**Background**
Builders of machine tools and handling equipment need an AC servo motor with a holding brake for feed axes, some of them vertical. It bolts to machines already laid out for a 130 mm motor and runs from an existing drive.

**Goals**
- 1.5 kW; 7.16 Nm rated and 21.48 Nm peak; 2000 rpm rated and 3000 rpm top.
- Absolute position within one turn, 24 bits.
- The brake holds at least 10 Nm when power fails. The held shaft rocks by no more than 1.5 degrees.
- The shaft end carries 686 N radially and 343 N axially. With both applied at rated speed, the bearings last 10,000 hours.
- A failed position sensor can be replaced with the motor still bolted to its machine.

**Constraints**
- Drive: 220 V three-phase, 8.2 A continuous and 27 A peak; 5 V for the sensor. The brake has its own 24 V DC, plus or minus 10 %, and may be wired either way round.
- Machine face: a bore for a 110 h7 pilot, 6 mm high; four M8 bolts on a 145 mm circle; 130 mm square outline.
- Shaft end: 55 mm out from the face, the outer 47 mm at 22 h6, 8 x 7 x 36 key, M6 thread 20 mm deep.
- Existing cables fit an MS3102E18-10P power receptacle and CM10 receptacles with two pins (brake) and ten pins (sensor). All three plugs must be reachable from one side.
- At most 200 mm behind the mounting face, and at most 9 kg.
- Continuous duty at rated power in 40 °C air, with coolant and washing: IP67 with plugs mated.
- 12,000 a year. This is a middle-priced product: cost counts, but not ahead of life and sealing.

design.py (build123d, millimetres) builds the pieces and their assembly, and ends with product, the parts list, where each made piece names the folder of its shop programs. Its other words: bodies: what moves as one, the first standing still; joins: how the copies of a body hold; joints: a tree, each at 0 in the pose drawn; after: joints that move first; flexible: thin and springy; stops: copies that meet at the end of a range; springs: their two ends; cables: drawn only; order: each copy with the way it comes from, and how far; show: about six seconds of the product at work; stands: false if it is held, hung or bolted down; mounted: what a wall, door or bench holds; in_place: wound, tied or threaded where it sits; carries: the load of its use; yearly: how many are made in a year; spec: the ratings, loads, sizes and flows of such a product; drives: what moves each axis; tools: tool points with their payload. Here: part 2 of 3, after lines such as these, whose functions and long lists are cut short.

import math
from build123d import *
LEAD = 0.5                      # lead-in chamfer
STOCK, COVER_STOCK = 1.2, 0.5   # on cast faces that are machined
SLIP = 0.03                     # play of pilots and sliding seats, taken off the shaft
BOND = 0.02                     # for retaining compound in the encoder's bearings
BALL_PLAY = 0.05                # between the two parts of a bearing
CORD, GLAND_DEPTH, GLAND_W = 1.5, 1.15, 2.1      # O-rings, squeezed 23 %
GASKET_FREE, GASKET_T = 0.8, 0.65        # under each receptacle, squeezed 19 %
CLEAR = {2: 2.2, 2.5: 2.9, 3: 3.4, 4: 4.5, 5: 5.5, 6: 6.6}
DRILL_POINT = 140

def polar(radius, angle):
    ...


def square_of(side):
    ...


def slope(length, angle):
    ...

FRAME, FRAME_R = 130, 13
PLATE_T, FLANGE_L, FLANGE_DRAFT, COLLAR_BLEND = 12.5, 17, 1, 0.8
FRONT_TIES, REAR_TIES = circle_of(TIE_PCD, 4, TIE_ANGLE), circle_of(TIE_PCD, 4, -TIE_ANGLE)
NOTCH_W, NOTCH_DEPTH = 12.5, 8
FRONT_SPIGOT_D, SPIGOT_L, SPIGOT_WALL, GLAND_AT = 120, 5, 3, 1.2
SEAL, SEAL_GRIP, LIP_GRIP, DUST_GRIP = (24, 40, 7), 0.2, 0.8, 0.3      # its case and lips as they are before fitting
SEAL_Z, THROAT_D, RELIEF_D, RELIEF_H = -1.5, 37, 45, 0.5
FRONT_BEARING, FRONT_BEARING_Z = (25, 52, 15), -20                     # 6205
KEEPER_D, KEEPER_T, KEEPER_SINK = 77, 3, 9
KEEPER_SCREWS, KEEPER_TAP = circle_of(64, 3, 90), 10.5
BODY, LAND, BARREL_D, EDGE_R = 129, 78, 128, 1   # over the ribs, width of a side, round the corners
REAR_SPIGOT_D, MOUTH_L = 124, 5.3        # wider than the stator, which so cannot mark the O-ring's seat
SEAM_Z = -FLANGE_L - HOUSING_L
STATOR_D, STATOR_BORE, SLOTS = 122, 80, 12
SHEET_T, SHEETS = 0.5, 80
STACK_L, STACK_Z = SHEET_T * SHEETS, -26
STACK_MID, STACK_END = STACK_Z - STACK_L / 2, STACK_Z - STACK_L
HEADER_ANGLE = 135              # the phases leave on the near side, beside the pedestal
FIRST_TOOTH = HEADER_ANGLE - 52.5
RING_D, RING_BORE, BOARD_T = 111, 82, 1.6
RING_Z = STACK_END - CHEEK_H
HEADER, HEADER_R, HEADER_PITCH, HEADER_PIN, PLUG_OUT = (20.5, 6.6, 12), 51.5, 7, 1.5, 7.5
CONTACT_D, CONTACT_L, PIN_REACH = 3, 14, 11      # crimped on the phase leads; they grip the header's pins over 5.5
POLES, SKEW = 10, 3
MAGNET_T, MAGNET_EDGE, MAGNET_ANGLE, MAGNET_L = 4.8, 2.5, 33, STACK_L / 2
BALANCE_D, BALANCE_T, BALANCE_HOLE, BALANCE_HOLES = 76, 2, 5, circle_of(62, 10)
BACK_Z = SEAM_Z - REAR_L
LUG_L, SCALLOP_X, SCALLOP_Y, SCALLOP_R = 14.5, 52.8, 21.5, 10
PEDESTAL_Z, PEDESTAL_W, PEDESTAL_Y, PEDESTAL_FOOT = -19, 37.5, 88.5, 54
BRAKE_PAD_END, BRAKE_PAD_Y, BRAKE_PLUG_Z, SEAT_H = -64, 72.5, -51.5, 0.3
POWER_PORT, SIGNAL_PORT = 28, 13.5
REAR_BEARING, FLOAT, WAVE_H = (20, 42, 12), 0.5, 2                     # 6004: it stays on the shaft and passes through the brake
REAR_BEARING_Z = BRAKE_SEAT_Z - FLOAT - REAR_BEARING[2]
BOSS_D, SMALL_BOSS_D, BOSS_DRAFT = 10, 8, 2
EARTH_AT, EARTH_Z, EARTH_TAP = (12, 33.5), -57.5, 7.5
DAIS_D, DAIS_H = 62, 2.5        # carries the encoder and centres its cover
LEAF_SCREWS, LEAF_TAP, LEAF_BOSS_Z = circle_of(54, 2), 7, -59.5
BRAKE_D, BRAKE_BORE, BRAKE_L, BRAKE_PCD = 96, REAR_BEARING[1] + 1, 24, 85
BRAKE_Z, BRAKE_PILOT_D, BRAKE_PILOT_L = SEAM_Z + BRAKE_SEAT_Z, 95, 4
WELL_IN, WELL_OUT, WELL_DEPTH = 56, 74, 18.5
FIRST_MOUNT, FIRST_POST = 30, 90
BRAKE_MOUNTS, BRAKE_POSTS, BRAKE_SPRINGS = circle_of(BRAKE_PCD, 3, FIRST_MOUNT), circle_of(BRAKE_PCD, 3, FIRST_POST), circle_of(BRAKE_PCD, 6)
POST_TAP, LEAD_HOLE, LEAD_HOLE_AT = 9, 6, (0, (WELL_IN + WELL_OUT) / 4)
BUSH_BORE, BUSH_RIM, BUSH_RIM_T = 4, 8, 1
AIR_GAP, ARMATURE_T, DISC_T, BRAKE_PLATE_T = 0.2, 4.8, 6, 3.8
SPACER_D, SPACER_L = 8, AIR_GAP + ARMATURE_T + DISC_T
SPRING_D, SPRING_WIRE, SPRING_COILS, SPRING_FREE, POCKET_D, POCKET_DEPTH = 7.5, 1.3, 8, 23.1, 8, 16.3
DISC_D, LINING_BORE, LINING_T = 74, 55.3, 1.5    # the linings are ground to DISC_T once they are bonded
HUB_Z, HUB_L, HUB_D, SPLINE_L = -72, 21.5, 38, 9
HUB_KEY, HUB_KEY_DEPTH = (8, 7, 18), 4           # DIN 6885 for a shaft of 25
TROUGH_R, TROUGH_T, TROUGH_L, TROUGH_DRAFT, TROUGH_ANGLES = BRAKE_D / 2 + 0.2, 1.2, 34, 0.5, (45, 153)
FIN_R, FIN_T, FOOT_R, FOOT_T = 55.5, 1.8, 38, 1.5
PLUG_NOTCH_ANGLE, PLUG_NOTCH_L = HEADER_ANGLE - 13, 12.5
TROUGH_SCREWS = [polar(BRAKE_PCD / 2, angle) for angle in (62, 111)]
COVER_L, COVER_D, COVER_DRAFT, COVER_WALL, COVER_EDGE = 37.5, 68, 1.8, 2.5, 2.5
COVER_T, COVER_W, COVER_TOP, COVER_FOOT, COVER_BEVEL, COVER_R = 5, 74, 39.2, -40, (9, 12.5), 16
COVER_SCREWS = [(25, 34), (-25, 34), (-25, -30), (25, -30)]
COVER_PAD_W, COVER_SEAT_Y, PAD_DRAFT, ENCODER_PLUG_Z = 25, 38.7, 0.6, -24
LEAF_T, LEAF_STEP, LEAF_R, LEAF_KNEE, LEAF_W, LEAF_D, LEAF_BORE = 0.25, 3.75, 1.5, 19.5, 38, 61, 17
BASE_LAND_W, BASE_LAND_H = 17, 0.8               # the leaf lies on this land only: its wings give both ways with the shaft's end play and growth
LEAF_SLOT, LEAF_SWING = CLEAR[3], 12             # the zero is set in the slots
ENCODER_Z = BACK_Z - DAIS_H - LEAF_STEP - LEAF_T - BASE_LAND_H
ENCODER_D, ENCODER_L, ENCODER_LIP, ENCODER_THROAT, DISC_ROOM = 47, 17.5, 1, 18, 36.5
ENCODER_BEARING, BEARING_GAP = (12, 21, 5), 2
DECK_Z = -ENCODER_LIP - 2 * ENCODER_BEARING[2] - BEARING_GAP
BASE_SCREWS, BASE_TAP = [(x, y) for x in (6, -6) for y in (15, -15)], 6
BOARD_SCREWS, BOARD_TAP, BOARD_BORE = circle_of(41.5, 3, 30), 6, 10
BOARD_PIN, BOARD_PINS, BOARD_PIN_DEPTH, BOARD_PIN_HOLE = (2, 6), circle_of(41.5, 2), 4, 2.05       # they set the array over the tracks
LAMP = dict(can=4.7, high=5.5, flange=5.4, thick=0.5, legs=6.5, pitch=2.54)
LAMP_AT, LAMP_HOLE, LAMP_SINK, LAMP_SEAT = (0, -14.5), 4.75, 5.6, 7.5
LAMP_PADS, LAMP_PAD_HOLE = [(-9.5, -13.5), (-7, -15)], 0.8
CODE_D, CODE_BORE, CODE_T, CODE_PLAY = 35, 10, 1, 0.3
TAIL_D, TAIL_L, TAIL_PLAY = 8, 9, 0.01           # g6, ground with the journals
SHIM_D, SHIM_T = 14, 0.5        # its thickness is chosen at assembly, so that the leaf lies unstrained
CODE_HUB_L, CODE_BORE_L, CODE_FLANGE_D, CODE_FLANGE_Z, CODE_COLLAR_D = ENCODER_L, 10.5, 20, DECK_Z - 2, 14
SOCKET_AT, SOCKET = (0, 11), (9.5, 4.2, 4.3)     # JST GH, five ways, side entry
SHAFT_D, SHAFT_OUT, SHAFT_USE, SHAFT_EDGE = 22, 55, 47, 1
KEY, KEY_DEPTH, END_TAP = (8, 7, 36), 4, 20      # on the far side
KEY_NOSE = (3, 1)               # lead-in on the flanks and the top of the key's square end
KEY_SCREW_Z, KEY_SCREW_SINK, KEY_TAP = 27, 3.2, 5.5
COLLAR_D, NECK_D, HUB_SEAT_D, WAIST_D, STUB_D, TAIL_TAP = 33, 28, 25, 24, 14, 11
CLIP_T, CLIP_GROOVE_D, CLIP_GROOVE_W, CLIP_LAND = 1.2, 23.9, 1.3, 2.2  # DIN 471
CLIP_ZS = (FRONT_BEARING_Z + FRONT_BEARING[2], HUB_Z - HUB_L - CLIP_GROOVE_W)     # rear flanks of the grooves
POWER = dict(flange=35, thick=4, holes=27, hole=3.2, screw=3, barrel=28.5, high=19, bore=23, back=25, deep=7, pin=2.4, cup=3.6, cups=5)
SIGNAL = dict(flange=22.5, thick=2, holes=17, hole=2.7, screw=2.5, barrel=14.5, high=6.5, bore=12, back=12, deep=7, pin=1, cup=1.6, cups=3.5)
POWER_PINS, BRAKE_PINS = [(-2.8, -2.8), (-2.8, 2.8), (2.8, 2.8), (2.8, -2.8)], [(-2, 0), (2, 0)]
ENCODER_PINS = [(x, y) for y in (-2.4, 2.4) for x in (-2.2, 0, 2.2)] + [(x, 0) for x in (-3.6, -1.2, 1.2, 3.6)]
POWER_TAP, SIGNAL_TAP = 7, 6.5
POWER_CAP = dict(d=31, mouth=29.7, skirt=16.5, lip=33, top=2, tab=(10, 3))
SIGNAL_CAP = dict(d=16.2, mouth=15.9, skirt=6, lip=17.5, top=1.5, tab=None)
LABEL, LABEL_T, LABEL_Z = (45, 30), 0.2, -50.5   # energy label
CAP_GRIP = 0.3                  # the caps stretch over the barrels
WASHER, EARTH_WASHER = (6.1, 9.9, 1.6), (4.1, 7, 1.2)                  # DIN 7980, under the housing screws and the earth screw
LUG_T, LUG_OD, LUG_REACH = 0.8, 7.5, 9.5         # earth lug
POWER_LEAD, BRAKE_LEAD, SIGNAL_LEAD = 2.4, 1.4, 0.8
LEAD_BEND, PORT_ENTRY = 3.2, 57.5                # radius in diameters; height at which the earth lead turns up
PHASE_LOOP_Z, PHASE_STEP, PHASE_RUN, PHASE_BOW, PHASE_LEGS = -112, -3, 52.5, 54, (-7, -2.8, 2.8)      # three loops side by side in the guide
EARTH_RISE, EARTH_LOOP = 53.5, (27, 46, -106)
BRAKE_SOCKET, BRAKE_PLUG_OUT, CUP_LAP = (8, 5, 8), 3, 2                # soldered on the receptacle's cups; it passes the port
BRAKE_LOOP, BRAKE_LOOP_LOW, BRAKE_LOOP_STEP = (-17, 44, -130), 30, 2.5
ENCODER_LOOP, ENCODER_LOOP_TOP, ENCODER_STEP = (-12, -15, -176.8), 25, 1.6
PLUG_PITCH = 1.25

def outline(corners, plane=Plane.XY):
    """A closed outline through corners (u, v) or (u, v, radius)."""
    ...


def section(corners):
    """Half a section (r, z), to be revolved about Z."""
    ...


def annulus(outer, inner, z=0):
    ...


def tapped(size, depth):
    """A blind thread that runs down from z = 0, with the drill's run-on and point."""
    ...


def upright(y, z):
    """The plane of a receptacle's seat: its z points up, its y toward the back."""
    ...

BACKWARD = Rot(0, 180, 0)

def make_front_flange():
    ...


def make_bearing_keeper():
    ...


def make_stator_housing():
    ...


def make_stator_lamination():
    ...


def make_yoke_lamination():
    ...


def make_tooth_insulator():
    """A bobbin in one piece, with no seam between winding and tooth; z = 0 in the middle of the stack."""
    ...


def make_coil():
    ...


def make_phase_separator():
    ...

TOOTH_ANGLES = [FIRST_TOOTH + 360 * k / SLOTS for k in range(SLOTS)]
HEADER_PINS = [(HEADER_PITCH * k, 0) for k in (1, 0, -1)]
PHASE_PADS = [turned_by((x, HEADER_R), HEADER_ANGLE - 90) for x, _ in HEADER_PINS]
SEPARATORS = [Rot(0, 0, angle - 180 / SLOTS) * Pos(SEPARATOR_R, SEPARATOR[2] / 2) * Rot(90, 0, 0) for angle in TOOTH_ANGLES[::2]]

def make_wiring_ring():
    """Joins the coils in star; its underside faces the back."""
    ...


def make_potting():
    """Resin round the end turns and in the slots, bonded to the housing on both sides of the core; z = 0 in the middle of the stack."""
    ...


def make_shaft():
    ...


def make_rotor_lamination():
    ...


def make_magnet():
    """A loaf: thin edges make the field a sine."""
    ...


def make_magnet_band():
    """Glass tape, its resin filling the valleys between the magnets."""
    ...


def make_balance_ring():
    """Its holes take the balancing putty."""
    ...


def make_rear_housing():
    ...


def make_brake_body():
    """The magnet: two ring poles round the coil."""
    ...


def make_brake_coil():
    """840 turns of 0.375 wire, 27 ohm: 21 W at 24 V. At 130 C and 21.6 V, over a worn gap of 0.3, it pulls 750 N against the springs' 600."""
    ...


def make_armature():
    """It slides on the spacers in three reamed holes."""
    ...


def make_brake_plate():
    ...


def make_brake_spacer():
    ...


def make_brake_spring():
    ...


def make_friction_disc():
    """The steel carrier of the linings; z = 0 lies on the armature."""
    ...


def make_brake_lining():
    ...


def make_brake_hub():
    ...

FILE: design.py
def trough_room():
    """What the lead guide lies round."""
    with BuildPart() as room:
        revolve(section([(0, 0), (TROUGH_R, 0), (TROUGH_R + slope(TROUGH_L, TROUGH_DRAFT), -TROUGH_L), (0, -TROUGH_L)]), Axis.Z)
    return room.part


def make_lead_guide():
    first, last = TROUGH_ANGLES
    outside, high, far = TROUGH_R + TROUGH_T + slope(TROUGH_L, TROUGH_DRAFT), TROUGH_L + FOOT_T, 2 * BRAKE_D
    with BuildPart() as guide:
        revolve(section([(0, -TROUGH_L), (outside, -TROUGH_L), (outside - slope(high, TROUGH_DRAFT), FOOT_T), (0, FOOT_T)]), Axis.Z)
        extrude(outline([(0, 0), polar(far, first), polar(far, last)]), amount=high, both=True, mode=Mode.INTERSECT)
        # a fin at each end closes the trough against the housing's wall
        with BuildSketch(Plane.XY.offset(-TROUGH_L)):
            with PolarLocations(FOOT_R - 1, 2, first, last - first, endpoint=True):
                Rectangle(FIN_R - FOOT_R + 1, FIN_T, align=(Align.MIN, Align.CENTER))
        extrude(amount=high, taper=TROUGH_DRAFT)
        add(trough_room(), mode=Mode.SUBTRACT)
        # notch for the power plug
        extrude(outline([(0, 0), polar(far, PLUG_NOTCH_ANGLE), polar(far, last + 10)], Plane.XY.offset(-PLUG_NOTCH_L)), amount=TROUGH_L, taper=-TROUGH_DRAFT, mode=Mode.SUBTRACT)
        # the foot, clear of the disc and of the plate screw's head
        Hole(FOOT_R)
        with BuildSketch():
            with PolarLocations(BRAKE_PCD / 2 - SPACER_D / 2, 1, FIRST_POST):
                SlotCenterToCenter(SPACER_D, SPACER_D)
            with Locations(*TROUGH_SCREWS):
                Circle(CLEAR[3] / 2)
        extrude(amount=FOOT_T, mode=Mode.SUBTRACT)
    return guide.part


# ================================================================ encoder
def encoder_bore():
    seat = (ENCODER_BEARING[1] + BOND) / 2
    return [(DISC_ROOM / 2, -ENCODER_L), (DISC_ROOM / 2, DECK_Z), (seat + 0.3, DECK_Z), (seat, DECK_Z + 0.3),
            (seat, -ENCODER_LIP), (ENCODER_THROAT / 2, -ENCODER_LIP), (ENCODER_THROAT / 2, 0)]


def make_encoder_base():
    r = ENCODER_D / 2
    with BuildPart() as base:
        revolve(section([*encoder_bore(), (r, 0), (r, LEAD - ENCODER_L), (r - LEAD, -ENCODER_L)]), Axis.Z)
        with BuildSketch():
            add(annulus(ENCODER_D, ENCODER_THROAT))
            Rectangle(BASE_LAND_W, ENCODER_D + 1, mode=Mode.INTERSECT)
        extrude(amount=BASE_LAND_H)
        with Locations((*LAMP_AT, BASE_LAND_H)):
            CounterBoreHole(LAMP_HOLE / 2, LAMP_SINK / 2, LAMP_SEAT + BASE_LAND_H)
        with Locations(*[(x, y, BASE_LAND_H) for x, y in BASE_SCREWS]):
            add(tapped(2.5, BASE_TAP), mode=Mode.SUBTRACT)
        with Locations(*[Pos(x, y, -ENCODER_L) * BACKWARD for x, y in BOARD_SCREWS]):
            add(tapped(2, BOARD_TAP), mode=Mode.SUBTRACT)
        with Locations(*[Pos(x, y, -ENCODER_L) * BACKWARD for x, y in BOARD_PINS]):
            CounterBoreHole(BOARD_PIN[0] / 2 - 0.05, BOARD_PIN[0] / 2, BOARD_PIN_DEPTH, BOARD_PIN_DEPTH + 1)
    return base.part


def code_hub_line():
    seat, pilot = (ENCODER_BEARING[0] - BOND) / 2, (CODE_BORE - CODE_PLAY) / 2
    return [(seat - 0.3, 0), (seat, -0.3), (seat, DECK_Z), (CODE_COLLAR_D / 2, DECK_Z), (CODE_COLLAR_D / 2, DECK_Z - LEAD),
            (CODE_FLANGE_D / 2, DECK_Z - LEAD), (CODE_FLANGE_D / 2, CODE_FLANGE_Z), (pilot, CODE_FLANGE_Z),
            (pilot, 0.3 - CODE_HUB_L), (pilot - 0.3, -CODE_HUB_L)]


def make_encoder_hub():
    """Hollow shaft of the encoder: it sits on the motor shaft's tail and carries the code disc."""
    floor, hole = -CODE_BORE_L, CLEAR[3] / 2
    with BuildPart() as hub:
        revolve(section([*code_hub_line(), (hole, -CODE_HUB_L), (hole, floor - slope(TAIL_D / 2 - hole, 90 - DRILL_POINT / 2)),
                         (TAIL_D / 2, floor), (TAIL_D / 2, -0.3), (TAIL_D / 2 + 0.3, 0)]), Axis.Z)
    return hub.part


def make_encoder_spacer():
    with BuildPart() as spacer:
        extrude(annulus(CODE_COLLAR_D, ENCODER_BEARING[0] + SLIP), amount=BEARING_GAP)
    return spacer.part


def make_code_disc():
    with BuildPart() as disc:
        extrude(annulus(CODE_D, CODE_BORE), amount=CODE_T)
    return disc.part


def make_encoder_leaf():
    """Holds the encoder against turning and lets it follow the shaft; z = 0 lies on the base's land."""
    knee, inner, outer, high = LEAF_KNEE, LEAF_R, LEAF_R + LEAF_T, LEAF_STEP + LEAF_T
    side = [(knee + LEAF_T, 0, outer), (knee + LEAF_T, LEAF_STEP, inner), (LEAF_D, LEAF_STEP), (LEAF_D, high), (knee, high, outer), (knee, LEAF_T, inner)]
    with BuildPart() as leaf:
        extrude(outline(side + [(-c[0], *c[1:]) for c in side[::-1]], Plane.XZ), amount=LEAF_W / 2, both=True)
        with BuildSketch():
            Circle(LEAF_D / 2)
            Circle(LEAF_BORE / 2, mode=Mode.SUBTRACT)
            with Locations(LAMP_AT):
                Circle(LAMP_SINK / 2, mode=Mode.SUBTRACT)       # for the lamp's leads
            with Locations(*BASE_SCREWS):
                Circle(CLEAR[2.5] / 2, mode=Mode.SUBTRACT)
            for x, y in LEAF_SCREWS:
                with Locations((x, y)):
                    SlotOverall(LEAF_SLOT + 2 * slope(abs(x), LEAF_SWING / 2), LEAF_SLOT, rotation=90, mode=Mode.SUBTRACT)
        extrude(amount=high, mode=Mode.INTERSECT)
    return leaf.part


def make_encoder_board():
    """Its underside, faces the code disc."""
    with BuildPart() as board:
        extrude(annulus(ENCODER_D, BOARD_BORE), amount=BOARD_T)
        with Locations(*BOARD_SCREWS):
            Hole(CLEAR[2] / 2)
        with Locations(*BOARD_PINS):
            Hole(BOARD_PIN_HOLE / 2)
        with Locations(*LAMP_PADS):
            Hole(LAMP_PAD_HOLE / 2)
    return board.part


# ================================================================ encoder cover
def cover_room():
    r = DAIS_D / 2 - 0.4
    with BuildPart() as room:
        revolve(section([(0, COVER_STOCK), (r, COVER_STOCK), (r - slope(COVER_L - COVER_WALL, COVER_DRAFT / 1.5), COVER_WALL - COVER_L, 1.5),
                         (0, COVER_WALL - COVER_L)]), Axis.Z)
    return room.part


def cover_port(top=COVER_TOP + 2):
    """The way from the receptacle into the cup, and on up to top."""
    with BuildPart() as port:
        with BuildSketch(upright(top, ENCODER_PLUG_Z)):
            Circle(SIGNAL_PORT / 2 + slope(top - COVER_TOP, BOSS_DRAFT))
        extrude(amount=COVER_D / 2 - 8 - top, taper=BOSS_DRAFT)
    return port.part


def cover_casting():
    half, r = COVER_W / 2, COVER_D / 2
    side = [(half, COVER_FOOT, COVER_R), (half, COVER_TOP - COVER_BEVEL[1], 1), (half - COVER_BEVEL[0], COVER_TOP, 1)]
    with BuildPart() as casting:
        extrude(outline(side + [(-x, y, k) for x, y, k in side[::-1]], Plane.XY.offset(COVER_STOCK)), amount=-COVER_T - COVER_STOCK, taper=COVER_DRAFT)
        revolve(section([(0, -COVER_T), (r, -COVER_T), (r - slope(COVER_L - COVER_T, COVER_DRAFT), -COVER_L, COVER_EDGE), (0, -COVER_L)]), Axis.Z)
        with BuildSketch(Plane.XY.offset(COVER_STOCK)):
            with Locations((0, COVER_SEAT_Y + COVER_STOCK + 0.2)):
                RectangleRounded(COVER_PAD_W, COVER_TOP / 2, EDGE_R, align=(Align.CENTER, Align.MAX))
        extrude(amount=-COVER_L - COVER_STOCK, taper=PAD_DRAFT)
        add(cover_room(), mode=Mode.SUBTRACT)
        add(cover_port(), mode=Mode.SUBTRACT)
    return casting.part


def cover_mouth():
    """The O-ring's recess, and the bore that the dais centres."""
    r = DAIS_D / 2
    return [(r + GLAND_W, 0), (r + GLAND_W, -GLAND_DEPTH), (r + 0.3, -GLAND_DEPTH), (r, -GLAND_DEPTH - 0.3), (r, -DAIS_H - 1), (r - 1, -DAIS_H - 2)]


def make_encoder_cover():
    mouth = cover_mouth()
    with BuildPart() as cover:
        add(cover_casting())
        revolve(section([(0, 2 * COVER_STOCK), (FRAME, 2 * COVER_STOCK), (FRAME, 0), *mouth, (0, mouth[-1][1])]), Axis.Z, mode=Mode.SUBTRACT)
        with BuildSketch(upright(COVER_SEAT_Y, -COVER_L / 2)):
            Rectangle(COVER_W, 2 * COVER_L)
        extrude(amount=2, mode=Mode.SUBTRACT)
        with Locations(*COVER_SCREWS):
            Hole(CLEAR[4] / 2, COVER_T + 1)
        with Locations(upright(COVER_SEAT_Y, ENCODER_PLUG_Z)):
            with Locations(*square_of(SIGNAL["holes"])):
                add(tapped(SIGNAL["screw"], SIGNAL_TAP), mode=Mode.SUBTRACT)
    return cover.part


def make_label():
    with BuildPart() as label:
        with BuildSketch():
            RectangleRounded(*LABEL, EDGE_R)
        extrude(amount=LABEL_T)
    return label.part


# ================================================================ bought parts
def make_cap_screw(size, length):
    head, key = {3: (5.5, 2.5), 4: (7, 3), 5: (8.5, 4), 6: (10, 5)}[size]
    r, tip = size / 2, 0.12 * size
    with BuildPart() as screw:
        revolve(section([(0, -length), (r - tip, -length), (r, tip - length), (r, 0), (head / 2, 0), (head / 2, 0.9 * size),
                         (head / 2 - 0.08 * size, size), (0, size)]), Axis.Z)
        with BuildSketch(Plane.XY.offset(size)):
            RegularPolygon(key / 2, 6, major_radius=False)
        extrude(amount=-0.55 * size, mode=Mode.SUBTRACT)
    return screw.part


def make_pan_screw(size, length):
    head, high = {2: (4, 1.6), 2.5: (5, 2.1), 3: (5.6, 2.4)}[size]
    r, tip = size / 2, 0.12 * size
    with BuildPart() as screw:
        revolve(section([(0, -length), (r - tip, -length), (r, tip - length), (r, 0), (head / 2, 0), (head / 2, high, 0.55 * high), (0, high)]), Axis.Z)
        with BuildSketch(Plane.XY.offset(high)):
            Rectangle(head / 2, size / 5)
            Rectangle(size / 5, head / 2)
        extrude(amount=-0.6 * high, mode=Mode.SUBTRACT)
    return screw.part


def make_keeper_screw():
    size, length, head = 4, 12, 8.96
    with BuildPart() as screw:
        revolve(section([(0, -length), (size / 2 - 0.4, -length), (size / 2, 0.4 - length), (size / 2, (size - head) / 2), (head / 2, 0), (0, 0)]), Axis.Z)
        with BuildSketch():
            RegularPolygon(1.25, 6, major_radius=False)
        extrude(amount=-1.8, mode=Mode.SUBTRACT)
    return screw.part


def make_spring_washer(bore, outside, thick):
    with BuildPart() as washer:
        extrude(annulus(outside, bore), amount=thick)
        Box(outside, 0.4, 2 * thick, align=(Align.MIN, Align.CENTER, Align.CENTER), mode=Mode.SUBTRACT)
    return washer.part


def make_dowel(d, length):
    with BuildPart() as pin:
        Cylinder(d / 2, length, align=(Align.CENTER, Align.CENTER, Align.MIN))
        chamfer(pin.edges().filter_by(GeomType.CIRCLE), d / 10)
    return pin.part


def make_shim():
    with BuildPart() as shim:
        extrude(annulus(SHIM_D, TAIL_D), amount=SHIM_T)
    return shim.part


def make_lead_bush():
    """Lines the hole in the brake body; z = 0 lies on the body's back."""
    with BuildPart() as bush:
        extrude(annulus(LEAD_HOLE + 0.2, BUSH_BORE), amount=BRAKE_L - WELL_DEPTH - LEAD)
        extrude(annulus(BUSH_RIM, BUSH_BORE), amount=-BUSH_RIM_T)
    return bush.part


def ball_row(bore, outside, width, play=0.0):
    """The room that the balls run through."""
    with BuildPart() as row:
        with Locations((0, 0, width / 2)):
            Torus((bore + outside) / 4, 0.14 * (outside - bore) + play)
    return row.part


def make_inner_ring(bore, outside, width):
    with BuildPart() as ring:
        extrude(annulus(bore + 0.32 * (outside - bore), bore), amount=width)
        chamfer(ring.edges().filter_by(GeomType.CIRCLE).group_by(SortBy.RADIUS)[0], 0.3)
        add(ball_row(bore, outside, width, BALL_PLAY), mode=Mode.SUBTRACT)
    return ring.part


def make_outer_ring(bore, outside, width):
    """With the balls and both seals."""
    r, land, lip = outside / 2, outside / 2 - 0.16 * (outside - bore), bore / 2 + 0.16 * (outside - bore) + BALL_PLAY
    with BuildPart() as ring:
        revolve(section([(lip, 0.3), (land, 0.3), (land, 0), (r - 0.3, 0), (r, 0.3), (r, width - 0.3), (r - 0.3, width),
                         (land, width), (land, width - 0.3), (lip, width - 0.3)]), Axis.Z)
        add(ball_row(bore, outside, width))
    return ring.part


def make_oil_seal():
    """Rubber-cased. Its open side and sprung lip face out, so that water or gear oil presses the lip shut; the second lip keeps the grease."""
    r, out, wide = SEAL[0] / 2, (SEAL[1] + SEAL_GRIP) / 2, SEAL[2]
    with BuildPart() as seal:
        revolve(section([(out, wide), (out, 0.8), (out - 0.4, 0), (r + 1.5, 0), (r - DUST_GRIP / 2, 0.3), (r + 0.2, 0.8), (r + 1.2, 1.8), (r + 1, wide - 3.2),
                         (r - LIP_GRIP / 2, wide - 1.8), (r + 0.8, wide - 0.8), (r + 2.8, wide - 0.8), (r + 2.4, 1.8), (out - 1.6, 1.8), (out - 1.6, wide)]), Axis.Z)
    return seal.part


def make_o_ring(bore):
    """Stretched onto its seat, not yet squeezed."""
    with BuildPart() as ring:
        Torus((bore + CORD) / 2, CORD / 2)
    return ring.part


def make_circlip():
    r = CLIP_GROOVE_D / 2
    with BuildPart() as clip:
        with BuildSketch():
            with Locations((-0.6, 0)):
                Circle(r + 2.4)
            with Locations((r + 2, 3), (r + 2, -3)):
                Circle(2.3)
                Circle(1, mode=Mode.SUBTRACT)
            Circle(r, mode=Mode.SUBTRACT)
            Rectangle(2 * r, 1.6, align=(Align.MIN, Align.CENTER), mode=Mode.SUBTRACT)
        extrude(amount=CLIP_T)
    return clip.part


def make_wave_spring(outside, wide, thick, high):
    """Four waves, as fitted; it bears on a bearing's outer ring."""
    r, steps = (outside - wide) / 2, 40
    height = [thick / 2 + (high - thick) * min(1, max(0, 0.5 + 0.58 * math.cos(8 * math.pi * k / steps))) for k in range(steps + 1)]
    with BuildPart() as spring:
        for k in range(steps):              # a gap of one step lets it spread
            with BuildSketch(Plane.XZ.rotated((0, 0, 360 * k / steps))):
                with Locations((r, height[k])):
                    Rectangle(wide, thick)
        loft(ruled=True)
    return spring.part


def make_hub_key():
    wide, high, length = HUB_KEY
    with BuildPart() as key:
        with BuildSketch(Plane.YZ):
            SlotOverall(length, wide, rotation=90)
        extrude(amount=high)
    return key.part


def make_shaft_key():
    """One end round, one square and tapered to a nose, with a holding screw."""
    (wide, high, length), (nose, back) = KEY, KEY_NOSE
    half, tip = wide / 2, length / 2
    with BuildPart() as key:
        with BuildSketch(Plane.YZ):
            SlotOverall(length, wide, rotation=90)
            Polygon((half, 0), (half, tip - nose), (half - back, tip), (back - half, tip), (-half, tip - nose), (-half, 0), align=None)
        extrude(amount=high)
        extrude(outline([(high, tip - nose), (high, tip), (high - back, tip)], Plane.XZ), amount=wide, both=True, mode=Mode.SUBTRACT)
        with Locations(Plane.YZ.offset(high)):
            with Locations((0, KEY_SCREW_Z - SHAFT_OUT + length / 2)):
                CounterBoreHole(CLEAR[3] / 2, 3, KEY_SCREW_SINK)
    return key.part


def make_receptacle(size, pins):
    """Flanged shell with its key, insert, pins and solder cups."""
    top = size["thick"] + size["high"]
    with BuildPart() as receptacle:
        with BuildSketch():
            RectangleRounded(size["flange"], size["flange"], 2.5)
            with Locations(*square_of(size["holes"])):
                Circle(size["hole"] / 2, mode=Mode.SUBTRACT)
        extrude(amount=size["thick"])
        r, bore, back = size["barrel"] / 2, size["bore"] / 2, size["back"] / 2
        revolve(section([(0, -size["deep"]), (back - LEAD, -size["deep"]), (back, LEAD - size["deep"]), (back, 0), (r, 0), (r, top - LEAD),
                         (r - LEAD, top), (bore, top), (bore, size["thick"]), (0, size["thick"])]), Axis.Z)
        with BuildSketch(Plane.XY.offset(size["thick"])):
            with Locations(*pins):
                Circle(size["pin"] / 2)
            with Locations((0, bore)):
                Rectangle(size["pin"], size["pin"])
        extrude(amount=0.75 * size["high"])
        with BuildSketch(Plane.XY.offset(-size["deep"])):
            with Locations(*pins):
                Circle(size["cup"] / 2)
        extrude(amount=-size["cups"])
    return receptacle.part


def make_gasket(size):
    with BuildPart() as gasket:
        with BuildSketch():
            RectangleRounded(size["flange"], size["flange"], 2.5)
            Circle(size["back"] / 2 + LEAD, mode=Mode.SUBTRACT)
            with Locations(*square_of(size["holes"])):
                Circle(size["hole"] / 2, mode=Mode.SUBTRACT)
        extrude(amount=GASKET_FREE)
    return gasket.part


def make_dust_cap(size, barrel):
    """z = 0 lies on the receptacle's rim."""
    r, bore = size["d"] / 2, (barrel - CAP_GRIP) / 2
    with BuildPart() as cap:
        revolve(section([(0, 0), (bore, 0), (bore, -size["skirt"]), (size["mouth"] / 2, -size["skirt"]), (r, 0), (size["lip"] / 2, 0),
                         (size["lip"] / 2, size["top"], 0.3), (0, size["top"])]), Axis.Z)
        if size["tab"]:
            across, thick = size["tab"]
            with BuildSketch(Plane.XZ):
                with Locations((0, size["top"])):
                    Circle(across / 2)
                    with Locations((0, across / 5)):
                        Circle(across / 7, mode=Mode.SUBTRACT)
                Rectangle(across, 2 * across, align=(Align.CENTER, Align.MIN), mode=Mode.INTERSECT)
            extrude(amount=thick / 2, both=True)
    return cap.part


def make_earth_lug():
    with BuildPart() as lug:
        with BuildSketch():
            Circle(LUG_OD / 2)
            Rectangle(3.4, LUG_REACH, align=(Align.CENTER, Align.MIN))
            Circle(2.15, mode=Mode.SUBTRACT)
        extrude(amount=LUG_T)
        with BuildSketch(Plane.XZ.offset(-LUG_REACH)):
            with Locations((0, 2)):
                Circle(1.8)
                Circle(0.9, mode=Mode.SUBTRACT)
        extrude(amount=4.5)
    return lug.part


def make_lamp():
    r, flange, thick, high = LAMP["can"] / 2, LAMP["flange"] / 2, LAMP["thick"], LAMP["high"]
    with BuildPart() as lamp:
        revolve(section([(0, 0), (flange, 0), (flange, thick), (r, thick), (r, high - 1.2), (r - 0.3, high - 1.2), (r - 0.3, high, 1.1), (0, high)]), Axis.Z)
        with BuildSketch():
            with GridLocations(LAMP["pitch"], 1, 2, 1):
                Circle(0.225)
        extrude(amount=-LAMP["legs"])
    return lamp.part


def plug_nose(size):
    """What enters a socket of that size; one cut corner keys it."""
    x, y = size[0] / 2 - 0.8, size[1] / 2 - 0.8
    return [(x, -y), (x, y - 1.2), (x - 1.2, y), (-x, y), (-x, -y)]


def make_shroud(size, pins, hole, depth):
    """A keyed socket that opens toward -Z, with holes for the pins in its back."""
    with BuildPart() as socket:
        Box(*size, align=(Align.CENTER, Align.CENTER, Align.MAX))
        extrude(outline(plug_nose(size), Plane.XY.offset(-size[2])), amount=0.6 * size[2], mode=Mode.SUBTRACT)
        with Locations(*pins):
            Hole(hole / 2, depth)
    return socket.part


def make_keyed_plug(size, out):
    """In the socket's coordinates."""
    with BuildPart() as plug:
        with Locations((0, 0, -size[2])):
            Box(*size[:2], out, align=(Align.CENTER, Align.CENTER, Align.MAX))
        extrude(outline(plug_nose(size), Plane.XY.offset(-size[2])), amount=0.6 * size[2])
        chamfer(plug.edges().group_by(Axis.Z)[-1], LEAD)
    return plug.part


def make_power_plug():
    with BuildPart() as plug:
        add(make_keyed_plug(HEADER, PLUG_OUT))
        with Locations(*HEADER_PINS):
            Hole(HEADER_PIN / 2 + 0.1, HEADER[2] + PLUG_OUT)
        with BuildSketch(Plane.XY.offset(-HEADER[2] - PLUG_OUT)):
            with Locations(*HEADER_PINS):
                Circle(CONTACT_D / 2)
        extrude(amount=CONTACT_L, mode=Mode.SUBTRACT)
    return plug.part


def make_power_contact():
    """z = 0 is the crimped end."""
    with BuildPart() as contact:
        Cylinder(CONTACT_D / 2, CONTACT_L, align=(Align.CENTER, Align.CENTER, Align.MIN))
        with Locations((0, 0, CONTACT_L)):
            Hole(HEADER_PIN / 2, CONTACT_L / 2)
    return contact.part


def make_socket():
    wide, deep, high = SOCKET
    with BuildPart() as socket:
        Box(wide, deep, high, align=(Align.CENTER, Align.CENTER, Align.MIN))
        with Locations((0, 0.8, high / 2)):
            Box(wide - 2, deep, high - 1.4, mode=Mode.SUBTRACT)
    return socket.part


def make_plug():
    """Its latch on top keys it."""
    wide, deep, high = SOCKET
    with BuildPart() as plug:
        with Locations((0, 0.8 - deep / 2, high / 2)):
            Box(wide - 2, deep + 1.5, high - 1.4, align=(Align.CENTER, Align.MIN, Align.CENTER))
        with Locations((0, deep / 2, high - 0.7)):
            Box(3, 2, 0.7, align=(Align.CENTER, Align.MIN, Align.MIN))
    return plug.part


# ================================================================ places
MOTOR = Plane((0, 0, FRAME / 2), (0, 1, 0), (1, 0, 0)).location


def at(z, xy=(0, 0), turn=0):
    return MOTOR * Pos(*xy, z) * Rot(0, 0, turn)


def behind(z, xy=(0, 0), turn=0):
    """For what faces the back."""
    return at(z, xy, turn) * Rot(180, 0, 0) * Rot(0, 0, 180)


POLE_Z = BRAKE_Z + BRAKE_L
ARMATURE_Z = POLE_Z + AIR_GAP
BRAKE_PLATE_Z = POLE_Z + SPACER_L
BOARD_Z = ENCODER_Z - ENCODER_L
LAMP_Z = ENCODER_Z - LAMP_SEAT + LAMP["thick"]
HEADER_PLACE = at(RING_Z - BOARD_T, polar(HEADER_R, HEADER_ANGLE), HEADER_ANGLE - 90)
BRAKE_SOCKET_H = CUP_LAP - SIGNAL["deep"] - SIGNAL["cups"]
POWER_SEAT = MOTOR * upright(PEDESTAL_Y, SEAM_Z + PEDESTAL_Z).location
BRAKE_SEAT = MOTOR * upright(BRAKE_PAD_Y, SEAM_Z + BRAKE_PLUG_Z).location
ENCODER_SEAT = MOTOR * upright(COVER_SEAT_Y, BACK_Z + ENCODER_PLUG_Z).location


def on_seat(seat, height, xy=(0, 0)):
    return seat * Pos(*xy, GASKET_T + height)


if __name__ == "__main__":
    stator_lamination, rotor_lamination, insulator, coil = make_stator_lamination(), make_rotor_lamination(), make_tooth_insulator(), make_coil()
    yoke_lamination, separator, lining, dowel = make_yoke_lamination(), make_phase_separator(), make_brake_lining(), make_dowel(*BOARD_PIN)
    magnet, balance_ring, circlip, spring, spacer = make_magnet(), make_balance_ring(), make_circlip(), make_brake_spring(), make_brake_spacer()
    header_pin, contact = make_dowel(HEADER_PIN, PIN_REACH + BOARD_T), make_power_contact()
    small_inner, small_outer = make_inner_ring(*ENCODER_BEARING), make_outer_ring(*ENCODER_BEARING)

    signal_gasket, signal_cap, washer = make_gasket(SIGNAL), make_dust_cap(SIGNAL_CAP, SIGNAL["barrel"]), make_spring_washer(*WASHER)
    keeper_screw, front_screw, rear_screw = make_keeper_screw(), make_cap_screw(6, 25), make_cap_screw(6, 30)
    brake_screw, plate_screw, cover_screw = make_cap_screw(5, 35), make_cap_screw(4, 20), make_cap_screw(4, 12)
    power_screw, signal_screw, leaf_screw = make_pan_screw(3, 10), make_pan_screw(2.5, 8), make_pan_screw(3, 6)
    base_screw, board_screw = make_pan_screw(2.5, 5), make_pan_screw(2, 6)
    small_seats = [ENCODER_Z - ENCODER_LIP - ENCODER_BEARING[2], ENCODER_Z + DECK_Z]
    assembly = Compound(children=[
        at(0) * make_front_flange(),  # Front flange-1
        at(-FLANGE_L) * make_stator_housing(),  # Stator housing-1
        at(SEAM_Z) * make_rear_housing(),  # Rear housing-1
        at(BACK_Z) * make_encoder_cover(),  # Encoder cover-1
        *[MOTOR * Plane((side * BODY / 2, 0, LABEL_Z), (0, 0, 1), (side, 0, 0)).location * make_label() for side in (-1, 1)],  # Label
        *[at(-NOTCH_DEPTH, xy) * washer for xy in FRONT_TIES],  # Spring washer
        *[behind(SEAM_Z - LUG_L, xy) * washer for xy in REAR_TIES],  # Spring washer
        *[at(WASHER[2] - NOTCH_DEPTH, xy) * front_screw for xy in FRONT_TIES],  # Front screw
        *[behind(SEAM_Z - LUG_L - WASHER[2], xy) * rear_screw for xy in REAR_TIES],  # Rear screw
        *[behind(BACK_Z - COVER_T, xy) * cover_screw for xy in COVER_SCREWS],  # Cover screw
        at(-FLANGE_L - GLAND_AT - GLAND_W / 2) * make_o_ring(FRONT_SPIGOT_D - 2 * GLAND_DEPTH),  # Front O-ring-1
        at(SEAM_Z + GLAND_AT + GLAND_W / 2) * make_o_ring(REAR_SPIGOT_D - 2 * GLAND_DEPTH),  # Rear O-ring-1
        at(BACK_Z - GLAND_DEPTH / 2) * make_o_ring(DAIS_D),  # Cover O-ring-1
        at(SEAL_Z) * make_oil_seal(),  # Oil seal-1
        at(FRONT_BEARING_Z) * make_outer_ring(*FRONT_BEARING),  # Front bearing outer ring-1
        at(FRONT_BEARING_Z) * make_inner_ring(*FRONT_BEARING),  # Front bearing inner ring-1
        behind(FRONT_BEARING_Z) * make_bearing_keeper(),  # Bearing keeper-1
        *[behind(FRONT_BEARING_Z - KEEPER_T, xy) * keeper_screw for xy in KEEPER_SCREWS],  # Keeper screw
        at(SEAM_Z + REAR_BEARING_Z) * make_outer_ring(*REAR_BEARING),  # Rear bearing outer ring-1
        at(SEAM_Z + REAR_BEARING_Z) * make_inner_ring(*REAR_BEARING),  # Rear bearing inner ring-1
        at(SEAM_Z + REAR_BEARING_Z - WAVE_H) * make_wave_spring(REAR_BEARING[1] - 1, 3, 0.3, WAVE_H),  # Wave spring-1
        *[at(STACK_Z - SHEET_T * (k + 1), turn=FIRST_TOOTH) * stator_lamination for k in range(SHEETS)],  # Stator lamination
        *[at(STACK_Z - SHEET_T * (k + 1), turn=FIRST_TOOTH) * yoke_lamination for k in range(SHEETS)],  # Yoke lamination
        *[at(STACK_MID, turn=angle) * insulator for angle in TOOTH_ANGLES],  # Tooth insulator
        *[at(STACK_MID, turn=angle) * coil for angle in TOOTH_ANGLES],  # Coil
        *[at(STACK_MID) * place * separator for place in SEPARATORS],  # Phase separator
        at(RING_Z - BOARD_T) * make_wiring_ring(),  # Wiring ring-1
        HEADER_PLACE * make_shroud(HEADER, HEADER_PINS, HEADER_PIN, HEADER[2]),  # Power header-1
        *[HEADER_PLACE * Pos(*xy, -PIN_REACH) * header_pin for xy in HEADER_PINS],  # Header pin
        HEADER_PLACE * make_power_plug(),  # Power plug-1
        *[HEADER_PLACE * Pos(*xy, -HEADER[2] - PLUG_OUT) * contact for xy in HEADER_PINS],  # Power contact
        at(STACK_MID) * make_potting(),  # Potting-1
        at(0) * make_shaft(),  # Shaft-1
        at(SHAFT_OUT - KEY[2] / 2, (SHAFT_D / 2 - KEY_DEPTH, 0)) * make_shaft_key(),  # Shaft key-1
        at(KEY_SCREW_Z, (SHAFT_D / 2 - KEY_DEPTH + KEY[1] - KEY_SCREW_SINK, 0)) * Rot(0, 90, 0) * make_cap_screw(3, 8),  # Key screw-1
        *[at(STACK_Z - SHEET_T * (k + 1), turn=SKEW * (2 * k // SHEETS)) * rotor_lamination for k in range(SHEETS)],  # Rotor lamination
        *[at(STACK_Z - MAGNET_L * (row + 1), turn=SKEW * row + 360 * k / POLES) * magnet for row in (0, 1) for k in range(POLES)],  # Magnet
        at(STACK_END) * make_magnet_band(),  # Magnet band-1
        *[at(z) * balance_ring for z in (STACK_Z, STACK_END - BALANCE_T)],  # Balance ring
        *[at(z, turn=180) * circlip for z in (CLIP_ZS[0], HUB_Z - HUB_L - CLIP_T)],  # Circlip
        at(HUB_Z - HUB_L / 2, (HUB_SEAT_D / 2 - HUB_KEY_DEPTH, 0)) * make_hub_key(),  # Hub key-1
        at(HUB_Z - HUB_L) * make_brake_hub(),  # Brake hub-1
        at(BRAKE_Z) * make_brake_body(),  # Brake body-1
        at(POLE_Z - WELL_DEPTH) * make_brake_coil(),  # Brake coil-1
        at(BRAKE_Z, LEAD_HOLE_AT) * make_lead_bush(),  # Lead bush-1
        *[at(POLE_Z - POCKET_DEPTH, xy) * spring for xy in BRAKE_SPRINGS],  # Brake spring
        *[at(POLE_Z, xy) * spacer for xy in BRAKE_POSTS],  # Brake spacer
        at(ARMATURE_Z) * make_armature(),  # Armature-1
        at(BRAKE_PLATE_Z - DISC_T) * make_friction_disc(),  # Friction disc-1
        *[at(BRAKE_PLATE_Z - depth) * lining for depth in (DISC_T, LINING_T)],  # Brake lining
        at(BRAKE_PLATE_Z) * make_brake_plate(),  # Brake plate-1
        *[at(BRAKE_PLATE_Z + BRAKE_PLATE_T, xy) * plate_screw for xy in BRAKE_POSTS],  # Plate screw
        at(BRAKE_PLATE_Z + BRAKE_PLATE_T) * make_lead_guide(),  # Lead guide-1
        *[at(BRAKE_PLATE_Z + BRAKE_PLATE_T + FOOT_T, xy) * leaf_screw for xy in TROUGH_SCREWS],  # Guide screw
        *[at(POLE_Z, xy) * brake_screw for xy in BRAKE_MOUNTS],  # Brake screw
        at(SEAM_Z + EARTH_Z, EARTH_AT) * make_earth_lug(),  # Earth lug-1
        at(SEAM_Z + EARTH_Z + LUG_T, EARTH_AT) * make_spring_washer(*EARTH_WASHER),  # Earth washer-1
        at(SEAM_Z + EARTH_Z + LUG_T + EARTH_WASHER[2], EARTH_AT) * make_cap_screw(4, 8),  # Earth screw-1
        at(ENCODER_Z) * make_shim(),  # Encoder shim-1
        at(ENCODER_Z) * make_encoder_base(),  # Encoder base-1
        at(ENCODER_Z + BASE_LAND_H) * make_encoder_leaf(),  # Encoder leaf-1
        *[at(ENCODER_Z + BASE_LAND_H + LEAF_T, xy) * base_screw for xy in BASE_SCREWS],  # Base screw
        *[behind(BACK_Z - DAIS_H - LEAF_T, xy) * leaf_screw for xy in LEAF_SCREWS],  # Leaf screw
        *[at(z) * small_outer for z in small_seats],  # Encoder bearing outer ring
        *[at(z) * small_inner for z in small_seats],  # Encoder bearing inner ring
        at(small_seats[0] - BEARING_GAP) * make_encoder_spacer(),  # Encoder spacer-1
        at(small_seats[0] - BEARING_GAP) * make_wave_spring(ENCODER_BEARING[1] - 0.4, 1.1, 0.15, BEARING_GAP),  # Encoder wave spring-1
        at(ENCODER_Z) * make_encoder_hub(),  # Encoder hub-1
        at(ENCODER_Z + CODE_FLANGE_Z - CODE_T) * make_code_disc(),  # Code disc-1
        behind(ENCODER_Z - CODE_HUB_L) * make_cap_screw(3, 16),  # Hub screw-1
        behind(LAMP_Z, LAMP_AT) * make_lamp(),  # Encoder lamp-1
        *[behind(BOARD_Z + BOARD_PIN_DEPTH, xy) * dowel for xy in BOARD_PINS],  # Board pin
        behind(BOARD_Z) * make_encoder_board(),  # Encoder board-1
        *[behind(BOARD_Z - BOARD_T, xy) * board_screw for xy in BOARD_SCREWS],  # Board screw
        behind(BOARD_Z - BOARD_T, SOCKET_AT) * make_socket(),  # Encoder socket-1
        behind(BOARD_Z - BOARD_T, SOCKET_AT) * make_plug(),  # Encoder plug-1
        POWER_SEAT * make_gasket(POWER),  # Power gasket-1
        on_seat(POWER_SEAT, 0) * make_receptacle(POWER, POWER_PINS),  # Power receptacle-1
        *[on_seat(POWER_SEAT, POWER["thick"], xy) * power_screw for xy in square_of(POWER["holes"])],  # Power screw
        on_seat(POWER_SEAT, POWER["thick"] + POWER["high"]) * make_dust_cap(POWER_CAP, POWER["barrel"]),  # Power cap-1
        *[seat * signal_gasket for seat in (BRAKE_SEAT, ENCODER_SEAT)],  # Signal gasket
        on_seat(BRAKE_SEAT, 0) * make_receptacle(SIGNAL, BRAKE_PINS),  # Brake receptacle-1
        on_seat(BRAKE_SEAT, BRAKE_SOCKET_H) * make_shroud(BRAKE_SOCKET, BRAKE_PINS, SIGNAL["cup"] + 0.1, CUP_LAP),  # Brake socket-1
        on_seat(BRAKE_SEAT, BRAKE_SOCKET_H) * make_keyed_plug(BRAKE_SOCKET, BRAKE_PLUG_OUT),  # Brake plug-1
        on_seat(ENCODER_SEAT, 0) * make_receptacle(SIGNAL, ENCODER_PINS),  # Encoder receptacle-1
        *[on_seat(seat, SIGNAL["thick"], xy) * signal_screw for seat in (BRAKE_SEAT, ENCODER_SEAT) for xy in square_of(SIGNAL["holes"])],  # Signal screw
        *[on_seat(seat, SIGNAL["thick"] + SIGNAL["high"]) * signal_cap for seat in (BRAKE_SEAT, ENCODER_SEAT)],  # Signal cap
    ])


# ================================================================ the product
def world(x, y, z):
    """A point of the motor's axes in the product's."""
    return [z, x, y + FRAME / 2]


AHEAD, BACK, UP, DOWN, FAR, NEAR = [1, 0, 0], [-1, 0, 0], [0, 0, 1], [0, 0, -1], [0, 1, 0], [0, -1, 0]


def copies(name, count, first=1):
    return [f"{name}-{k}" for k in range(first, first + count)]


def put(names, way=None, travel=30):
    names = [names] if isinstance(names, str) else names
    return {"put": names, "from": way, "travel": travel} if way else {"put": names}


def stacked(names):
    return [put(names[0]), *[put(name, BACK, 5) for name in names[1:]]]


def lead(d, colour, *corners):
    """Straight runs from corner to corner, every corner rounded."""
    points, bend = [Vector(corner) for corner in corners], LEAD_BEND * d
    ways = [(b - a).normalized() for a, b in zip(points, points[1:])]
    through = [(points[0], ways[0])]
    for corner, before, after in zip(points[1:], ways, ways[1:]):
        cut = slope(bend, before.get_angle(after) / 2)
        crown = corner + (after - before).normalized() * (math.hypot(bend, cut) - bend)
        through += [(corner - before * cut, before), (crown, (before + after).normalized()), (corner + after * cut, after)]
    through.append((points[-1], ways[-1]))
    return {"d": d, "finish": f"{colour} plastic", "through": [["frame", world(*point), [way.Z, way.X, way.Y]] for point, way in through]}


def cup(size, y, z, pin):
    """The end of a receptacle's solder cup."""
    return pin[0], y + GASKET_T - size["deep"] - size["cups"], z - pin[1]


def phase_lead(colour, phase):
    """From the plug back along the guide, over to the top, forward again and up into the pedestal."""
    pad, leg, back = PHASE_PADS[phase], (PHASE_LEGS[phase], PHASE_RUN), PHASE_LOOP_Z + phase * PHASE_STEP
    x, y, z = cup(POWER, PEDESTAL_Y, SEAM_Z + PEDESTAL_Z, POWER_PINS[phase])
    bow = polar(PHASE_BOW, math.degrees(math.atan2(pad[1] + leg[1], pad[0] + leg[0])))
    return lead(POWER_LEAD, colour, (*pad, RING_Z - BOARD_T - HEADER[2] - PLUG_OUT), (*pad, back), (*bow, back), (*leg, back), (*leg, z), (x, y, z))


def earth_lead():
    x, y, z = cup(POWER, PEDESTAL_Y, SEAM_Z + PEDESTAL_Z, POWER_PINS[3])
    lug_z = SEAM_Z + EARTH_Z + 2
    return lead(POWER_LEAD, "#9acd32", (EARTH_AT[0], EARTH_AT[1] + LUG_REACH, lug_z), (EARTH_AT[0], EARTH_RISE, lug_z),
                EARTH_LOOP, (*EARTH_LOOP[:2], z), (x, PORT_ENTRY, z), (x, y, z))


def brake_lead(k):
    """Through the bush, and in a loop behind the brake to the plug under its receptacle."""
    x, y, z = cup(SIGNAL, BRAKE_PAD_Y, SEAM_Z + BRAKE_PLUG_Z, BRAKE_PINS[k])
    hole, side, high, back = (x / 2, LEAD_HOLE_AT[1]), BRAKE_LOOP[0], BRAKE_LOOP[1] - k * BRAKE_LOOP_STEP, BRAKE_LOOP[2] - k * BRAKE_LOOP_STEP
    return lead(BRAKE_LEAD, "yellow", (*hole, POLE_Z - WELL_DEPTH), (*hole, back), (side, BRAKE_LOOP_LOW, back), (side, high, back), (x, high + 3, z),
                (x, y + CUP_LAP - BRAKE_SOCKET[2] - BRAKE_PLUG_OUT, z))


def encoder_lead(colour, way, pin):
    """Folded back from the plug, and in a loop over the cover's floor to its receptacle."""
    x, y, z = cup(SIGNAL, COVER_SEAT_Y, BACK_Z + ENCODER_PLUG_Z, pin)
    slot, plug_y, plug_z = PLUG_PITCH * way, SOCKET_AT[1] + SOCKET[1] / 2 + 2.3, BOARD_Z - BOARD_T - SOCKET[2] / 2
    side, low, floor, fold = ENCODER_LOOP[0] - ENCODER_STEP * way, ENCODER_LOOP[1] - slot, ENCODER_LOOP[2], plug_y + 3.5
    return lead(SIGNAL_LEAD, colour, (slot, plug_y, plug_z), (slot, fold, plug_z), (slot, fold, floor), (slot, low, floor), (side, low, floor),
                (side, ENCODER_LOOP_TOP, floor), (x, ENCODER_LOOP_TOP, z), (x, y, z))


def lamp_lead(colour, x, pad):
    """Out of the base's front, round its rim and into the back of the board."""
    reach, rim, board, leg = 3, -ENCODER_D / 2 - 2, BOARD_Z - BOARD_T, LAMP_Z + LAMP["legs"]
    return lead(SIGNAL_LEAD, colour, (x, LAMP_AT[1], leg), (x, LAMP_AT[1], leg + reach), (x, rim, leg + reach),
                (-pad[0], rim, board - reach), (-pad[0], pad[1], board - reach), (-pad[0], pad[1], board))


def made(folder, material, finish):
    return {"folder": folder, "material": material, "finish": finish}


def bought(name, material, finish, grams, **more):
    return {"bought": name, "material": material, "finish": finish, "grams": grams, **more}


def screw(name, finish="zinc steel", washer=False):
    return {"bought": name if washer else f"{name} with locking patch", "finish": finish}


PAINT, BLACK, LAMINATE = "#211d1d paint", "blackened steel", "electrical steel M400-50A"
stator_sheets, yoke_sheets, rotor_sheets = [copies(f"{core} lamination", SHEETS) for core in ("Stator", "Yoke", "Rotor")]
rows = [rotor_sheets[:SHEETS // 2], rotor_sheets[SHEETS // 2:]]
coils, insulators, magnets = copies("Coil", SLOTS), copies("Tooth insulator", SLOTS), copies("Magnet", 2 * POLES)
header_pins, contacts = copies("Header pin", len(HEADER_PINS)), copies("Power contact", len(HEADER_PINS))
separators, linings = copies("Phase separator", len(SEPARATORS)), copies("Brake lining", 2)

product = {
    "name": "AC servo motor 1.5 kW with holding brake",
    "yearly": 12000,
    "pieces": {
        "Front flange": made("front_flange", "aluminium A356", PAINT),     # gravity die: its corners are too thick for pressure casting
        "Stator housing": made("stator_housing", "aluminium 6063-T6", PAINT),
        "Rear housing": made("rear_housing", "aluminium A356", PAINT),     # gravity die, for its solid ribs
        "Encoder cover": made("encoder_cover", "aluminium A380", "#343339 paint"),
        "Label": made("label", "PET", "#dcecf8 plastic"),
        "Bearing keeper": made("bearing_keeper", "steel C45", "zinc steel"),
        "Stator lamination": made("stator_lamination", LAMINATE, "steel"),
        "Yoke lamination": made("yoke_lamination", LAMINATE, "steel"),
        "Tooth insulator": made("tooth_insulator", "PPS-GF40", "#e8e2cf plastic"),
        "Phase separator": made("phase_separator", "PET", "white plastic"),        # class F laminate of PET film and aramid paper
        "Wiring ring": made("wiring_ring", "FR4", "green plastic"),
        "Shaft": made("shaft", "steel C45", "steel"),
        "Rotor lamination": made("rotor_lamination", LAMINATE, "steel"),
        "Balance ring": made("balance_ring", "stainless steel 304", "stainless steel"),
        "Brake hub": made("brake_hub", "sintered steel", "steel"),
        "Brake body": made("brake_body", "cold-heading steel C10C", BLACK),       # low in carbon, to carry the flux
        "Brake spring": made("brake_spring", "spring steel", "steel"),
        "Brake spacer": made("brake_spacer", "free-cutting steel 11SMnPb30", "steel"),
        "Armature": made("armature", "mild steel S235", "steel"),
        "Friction disc": made("friction_disc", "sintered steel", "steel"),
        "Brake plate": made("brake_plate", "mild steel S235", "steel"),
        "Lead guide": made("lead_guide", "PBT-GF30 V0", "black plastic"),
        "Encoder spacer": made("encoder_spacer", "brass C360", "brass"),
        "Encoder base": made("encoder_base", "aluminium 6061-T6", "aluminium"),
        "Encoder hub": made("encoder_hub", "brass C360", "brass"),
        "Encoder leaf": {**made("encoder_leaf", "stainless spring steel 301", "stainless steel"), "flexible": True},
        "Encoder board": made("encoder_board", "FR4", "green plastic"),
        "Coil": bought("enamelled copper winding wire 1.12 mm class H, 38 turns", "copper", "copper", 43),
        "Potting": bought("epoxy potting resin class F", "epoxy resin", "#ded8c8 plastic", 115),
        "Magnet": bought("NdFeB N42SH arc magnet 21 x 4.8 x 20, nickel plated", "NdFeB", "nickel", 12.7),
        "Magnet band": bought("resin-bonded glass banding tape 0.2", "glass fibre tape", "#d8c98f plastic", 13),
        "Brake coil": bought("self-bonding enamelled copper wire 0.375 mm, 840 turns, taped, 24 V 21 W", "copper", "copper", 175),
        "Brake lining": bought("resin-bonded friction lining 74 x 55.3 x 1.5, static friction 0.4 on dry steel, 250 C", "friction lining", "#6b4a32 plastic", 5.7),
        "Code disc": bought("chrome-on-glass nonius code disc 35 x 10 x 1, 2048 lines", "glass", "clear", 2.2),
        "Encoder lamp": bought("iC-TL85 point-source infrared LED with collimating lens, TO-46, 50 mA", "steel", "nickel", 0.3),
        "Power header": bought("keyed board header, 3 ways at 7 mm, 600 V 30 A, 150 C", "PPS", "#efe9d6 plastic", 1.5),
        "Header pin": bought("tinned contact pin 1.5 for the board header, 30 A", "brass", "tin", 0.2),
        "Power plug": bought("keyed latching crimp plug, 3 ways at 7 mm, 600 V 30 A, 150 C", "PPS", "white plastic", 2.2),
        "Power contact": bought("tinned crimp contact for a 1.5 pin and 1.5 mm2, 30 A", "brass", "tin", 0.5),
        "Brake socket": bought("keyed socket, 2 ways at 4 mm, 3 A, 125 C", "PA6", "#efe9d6 plastic", 0.4),
        "Brake plug": bought("keyed latching crimp plug, 2 ways at 4 mm, 3 A, 125 C", "PA6", "white plastic", 0.3),
        "Encoder socket": bought("JST SM05B-GHS-TB socket, 5 ways, 1 A", "PA6", "#efe9d6 plastic", 0.2),
        "Encoder plug": bought("JST GHR-05V-S keyed plug, 5 ways, 1 A", "PBT", "white plastic", 0.1),
        "Power receptacle": bought("MS3102E18-10P sealed receptacle, 4 pins, 500 V 23 A", "aluminium", "#262324 paint", 38),
        "Brake receptacle": bought("CM10-R2P receptacle, 2 pins, 10 A", "zinc", "#262324 paint", 12),
        "Encoder receptacle": bought("CM10-R10P receptacle, 10 pins, 3 A", "zinc", "#262324 paint", 13),
        "Power gasket": bought("panel gasket for shell size 18", "rubber NBR", "black rubber", 0.4),
        "Signal gasket": bought("panel gasket for CM10", "rubber NBR", "black rubber", 0.2),
        "Power cap": bought("push-on dust cap for shell size 18", "LDPE", "#29282c plastic", 3.5, flexible=True),
        "Signal cap": bought("push-on dust cap for CM10", "LDPE", "#29282c plastic", 0.6, flexible=True),
        "Earth lug": bought("ring terminal M4 for 1.5 mm2", "copper", "tin", 0.7),
        "Front bearing outer ring": {"bought": "BEARING 6205"},
        "Front bearing inner ring": {"bought": "BEARING 6205"},
        "Rear bearing outer ring": {"bought": "BEARING 6004"},
        "Rear bearing inner ring": {"bought": "BEARING 6004"},
        "Encoder bearing outer ring": {"bought": "BEARING 6801"},
        "Encoder bearing inner ring": {"bought": "BEARING 6801"},
        "Wave spring": bought("bearing preload wave spring 41 x 35 x 0.3, 4 waves, 3.2 free, 50 N at 2", "spring steel", "steel", 0.8, flexible=True),
        "Encoder wave spring": bought("bearing preload wave spring 20.6 x 18.4 x 0.15, 4 waves, 2.6 free, 15 N at 2", "spring steel", "steel", 0.1, flexible=True),
        "Oil seal": bought("radial shaft seal TC 24x40x7", "rubber NBR", "black rubber", 8),
        "Front O-ring": {"bought": f"ORING {FRONT_SPIGOT_D - 3}x{CORD}"},
        "Rear O-ring": {"bought": f"ORING {REAR_SPIGOT_D - 3}x{CORD}"},
        "Cover O-ring": {"bought": f"ORING {DAIS_D}x{CORD}"},
        "Circlip": bought("DIN 471 circlip 25x1.2", "spring steel", BLACK, 1.9, flexible=True),
        "Shaft key": bought("DIN 6885 parallel key 8x7x36 with a chamfered end and a hole for its holding screw", "steel C45", "steel", 15),
        "Hub key": bought("DIN 6885 parallel key A 8x7x18", "steel C45", "steel", 7.2),
        "Spring washer": bought("DIN 7980 spring washer 6", "spring steel", BLACK, 0.6),
        "Earth washer": bought("DIN 7980 spring washer 4", "spring steel", "zinc steel", 0.2),
        "Encoder shim": bought("DIN 988 shim ring 8x14x0.5", "steel", "steel", 0.4),
        "Lead bush": bought("silicone cable bush for a 6 mm hole", "silicone", "white rubber", 0.2),
        "Board pin": {"bought": f"ISO2338 {BOARD_PIN[0]}x{BOARD_PIN[1]}"},
        "Front screw": screw("ISO4762 M6x25", BLACK, washer=True),
        "Rear screw": screw("ISO4762 M6x30", BLACK, washer=True),
        "Cover screw": screw("ISO4762 M4x12", BLACK),
        "Power screw": screw("ISO7045 M3x10", BLACK),
        "Signal screw": screw("ISO7045 M2.5x8", BLACK),
        "Key screw": screw("ISO4762 M3x8", BLACK),
        "Keeper screw": screw("ISO10642 M4x12"),
        "Plate screw": screw("ISO4762 M4x20"),
        "Brake screw": screw("ISO4762 M5x35"),
        "Guide screw": screw("ISO7045 M3x6"),
        "Earth screw": screw("ISO4762 M4x8", washer=True),
        "Base screw": screw("ISO7045 M2.5x5"),
        "Leaf screw": screw("ISO7045 M3x6"),
        "Hub screw": screw("ISO4762 M3x16"),
        "Board screw": screw("ISO7045 M2x6"),
    },
    "bodies": {
        "frame": ["Front flange-1"],
        # the friction disc floats a tenth along its spline when the brake is released
        "rotor": ["Shaft-1", "Shaft key-1", "Key screw-1", *rotor_sheets, *magnets, "Magnet band-1", *copies("Balance ring", 2), *copies("Circlip", 2),
                  "Hub key-1", "Brake hub-1", "Friction disc-1", *linings, "Front bearing inner ring-1", "Rear bearing inner ring-1",
                  *copies("Encoder bearing inner ring", 2), "Encoder spacer-1", "Encoder hub-1", "Code disc-1", "Hub screw-1", "Encoder shim-1"],
        "armature": ["Armature-1"],
    },
    "joins": [
        *[[a, b, "glue"] for stack in (stator_sheets, yoke_sheets, *rows) for a, b in zip(stack, stack[1:])],       # self-bonding varnish
        *[[star, yoke, "press"] for star, yoke in zip(stator_sheets, yoke_sheets)],
        *[[sheet, "Stator housing-1", "press"] for sheet in yoke_sheets],
        *[[sheet, "Shaft-1", "press"] for sheet in rotor_sheets + copies("Balance ring", 2)],
        *[[part, "Potting-1", "glue"] for part in (*coils, *insulators, *separators, "Wiring ring-1", stator_sheets[0], yoke_sheets[-1], "Stator housing-1")],
        *[[part, "Wiring ring-1", "solder"] for part in (*coils, *header_pins)],
        *[[pin, "Power header-1", "press"] for pin in header_pins], *[[contact, "Power plug-1", "press"] for contact in contacts],
        *[[name, rows[k // POLES][SHEETS // 4], "glue"] for k, name in enumerate(magnets)],
        *[["Magnet band-1", name, "glue"] for name in magnets],
        ["Balance ring-1", rotor_sheets[0], "glue"], ["Balance ring-2", rotor_sheets[-1], "glue"],
        ["Hub key-1", "Shaft-1", "press"], ["Brake hub-1", "Shaft-1", "press"], ["Lead bush-1", "Brake body-1", "press"],
        *[[name, "Friction disc-1", "glue"] for name in linings], *[[pin, "Encoder base-1", "press"] for pin in copies("Board pin", 2)],
        ["Front bearing inner ring-1", "Shaft-1", "press"], ["Rear bearing inner ring-1", "Shaft-1", "press"],
        ["Oil seal-1", "Front flange-1", "press"], ["Brake coil-1", "Brake body-1", "glue"],
        *[[ring, "Encoder base-1", "glue"] for ring in copies("Encoder bearing outer ring", 2)],
        *[[ring, "Encoder hub-1", "glue"] for ring in copies("Encoder bearing inner ring", 2)],
        ["Code disc-1", "Encoder hub-1", "glue"], ["Encoder lamp-1", "Encoder base-1", "glue"],
        ["Encoder socket-1", "Encoder board-1", "solder"], ["Brake socket-1", "Brake receptacle-1", "solder"],
        # the plugs' contacts grip and their latches catch
        ["Encoder plug-1", "Encoder socket-1", "press"], ["Power plug-1", "Power header-1", "press"], ["Brake plug-1", "Brake socket-1", "press"],
        *[[contact, pin, "press"] for contact, pin in zip(contacts, header_pins)],
        ["Power cap-1", "Power receptacle-1", "press"], ["Signal cap-1", "Brake receptacle-1", "press"],
        ["Signal cap-2", "Encoder receptacle-1", "press"], *[[label, "Stator housing-1", "glue"] for label in copies("Label", 2)],
    ],
    "joints": [
        {"name": "shaft", "type": "hinge", "on": "frame", "moves": "rotor", "at": world(0, 0, 0), "axis": AHEAD, "after": {"brake": AIR_GAP}},
        # the brake coil pulls the armature off; the springs push it back
        {"name": "brake", "type": "slide", "on": "frame", "moves": "armature", "at": world(0, 0, ARMATURE_Z), "axis": BACK, "range": [0, AIR_GAP]},
    ],
    "stops": [{"joint": "brake", "at": 0, "between": ["Armature-1", linings[0]]},
              {"joint": "brake", "at": AIR_GAP, "between": ["Armature-1", "Brake body-1"]}],
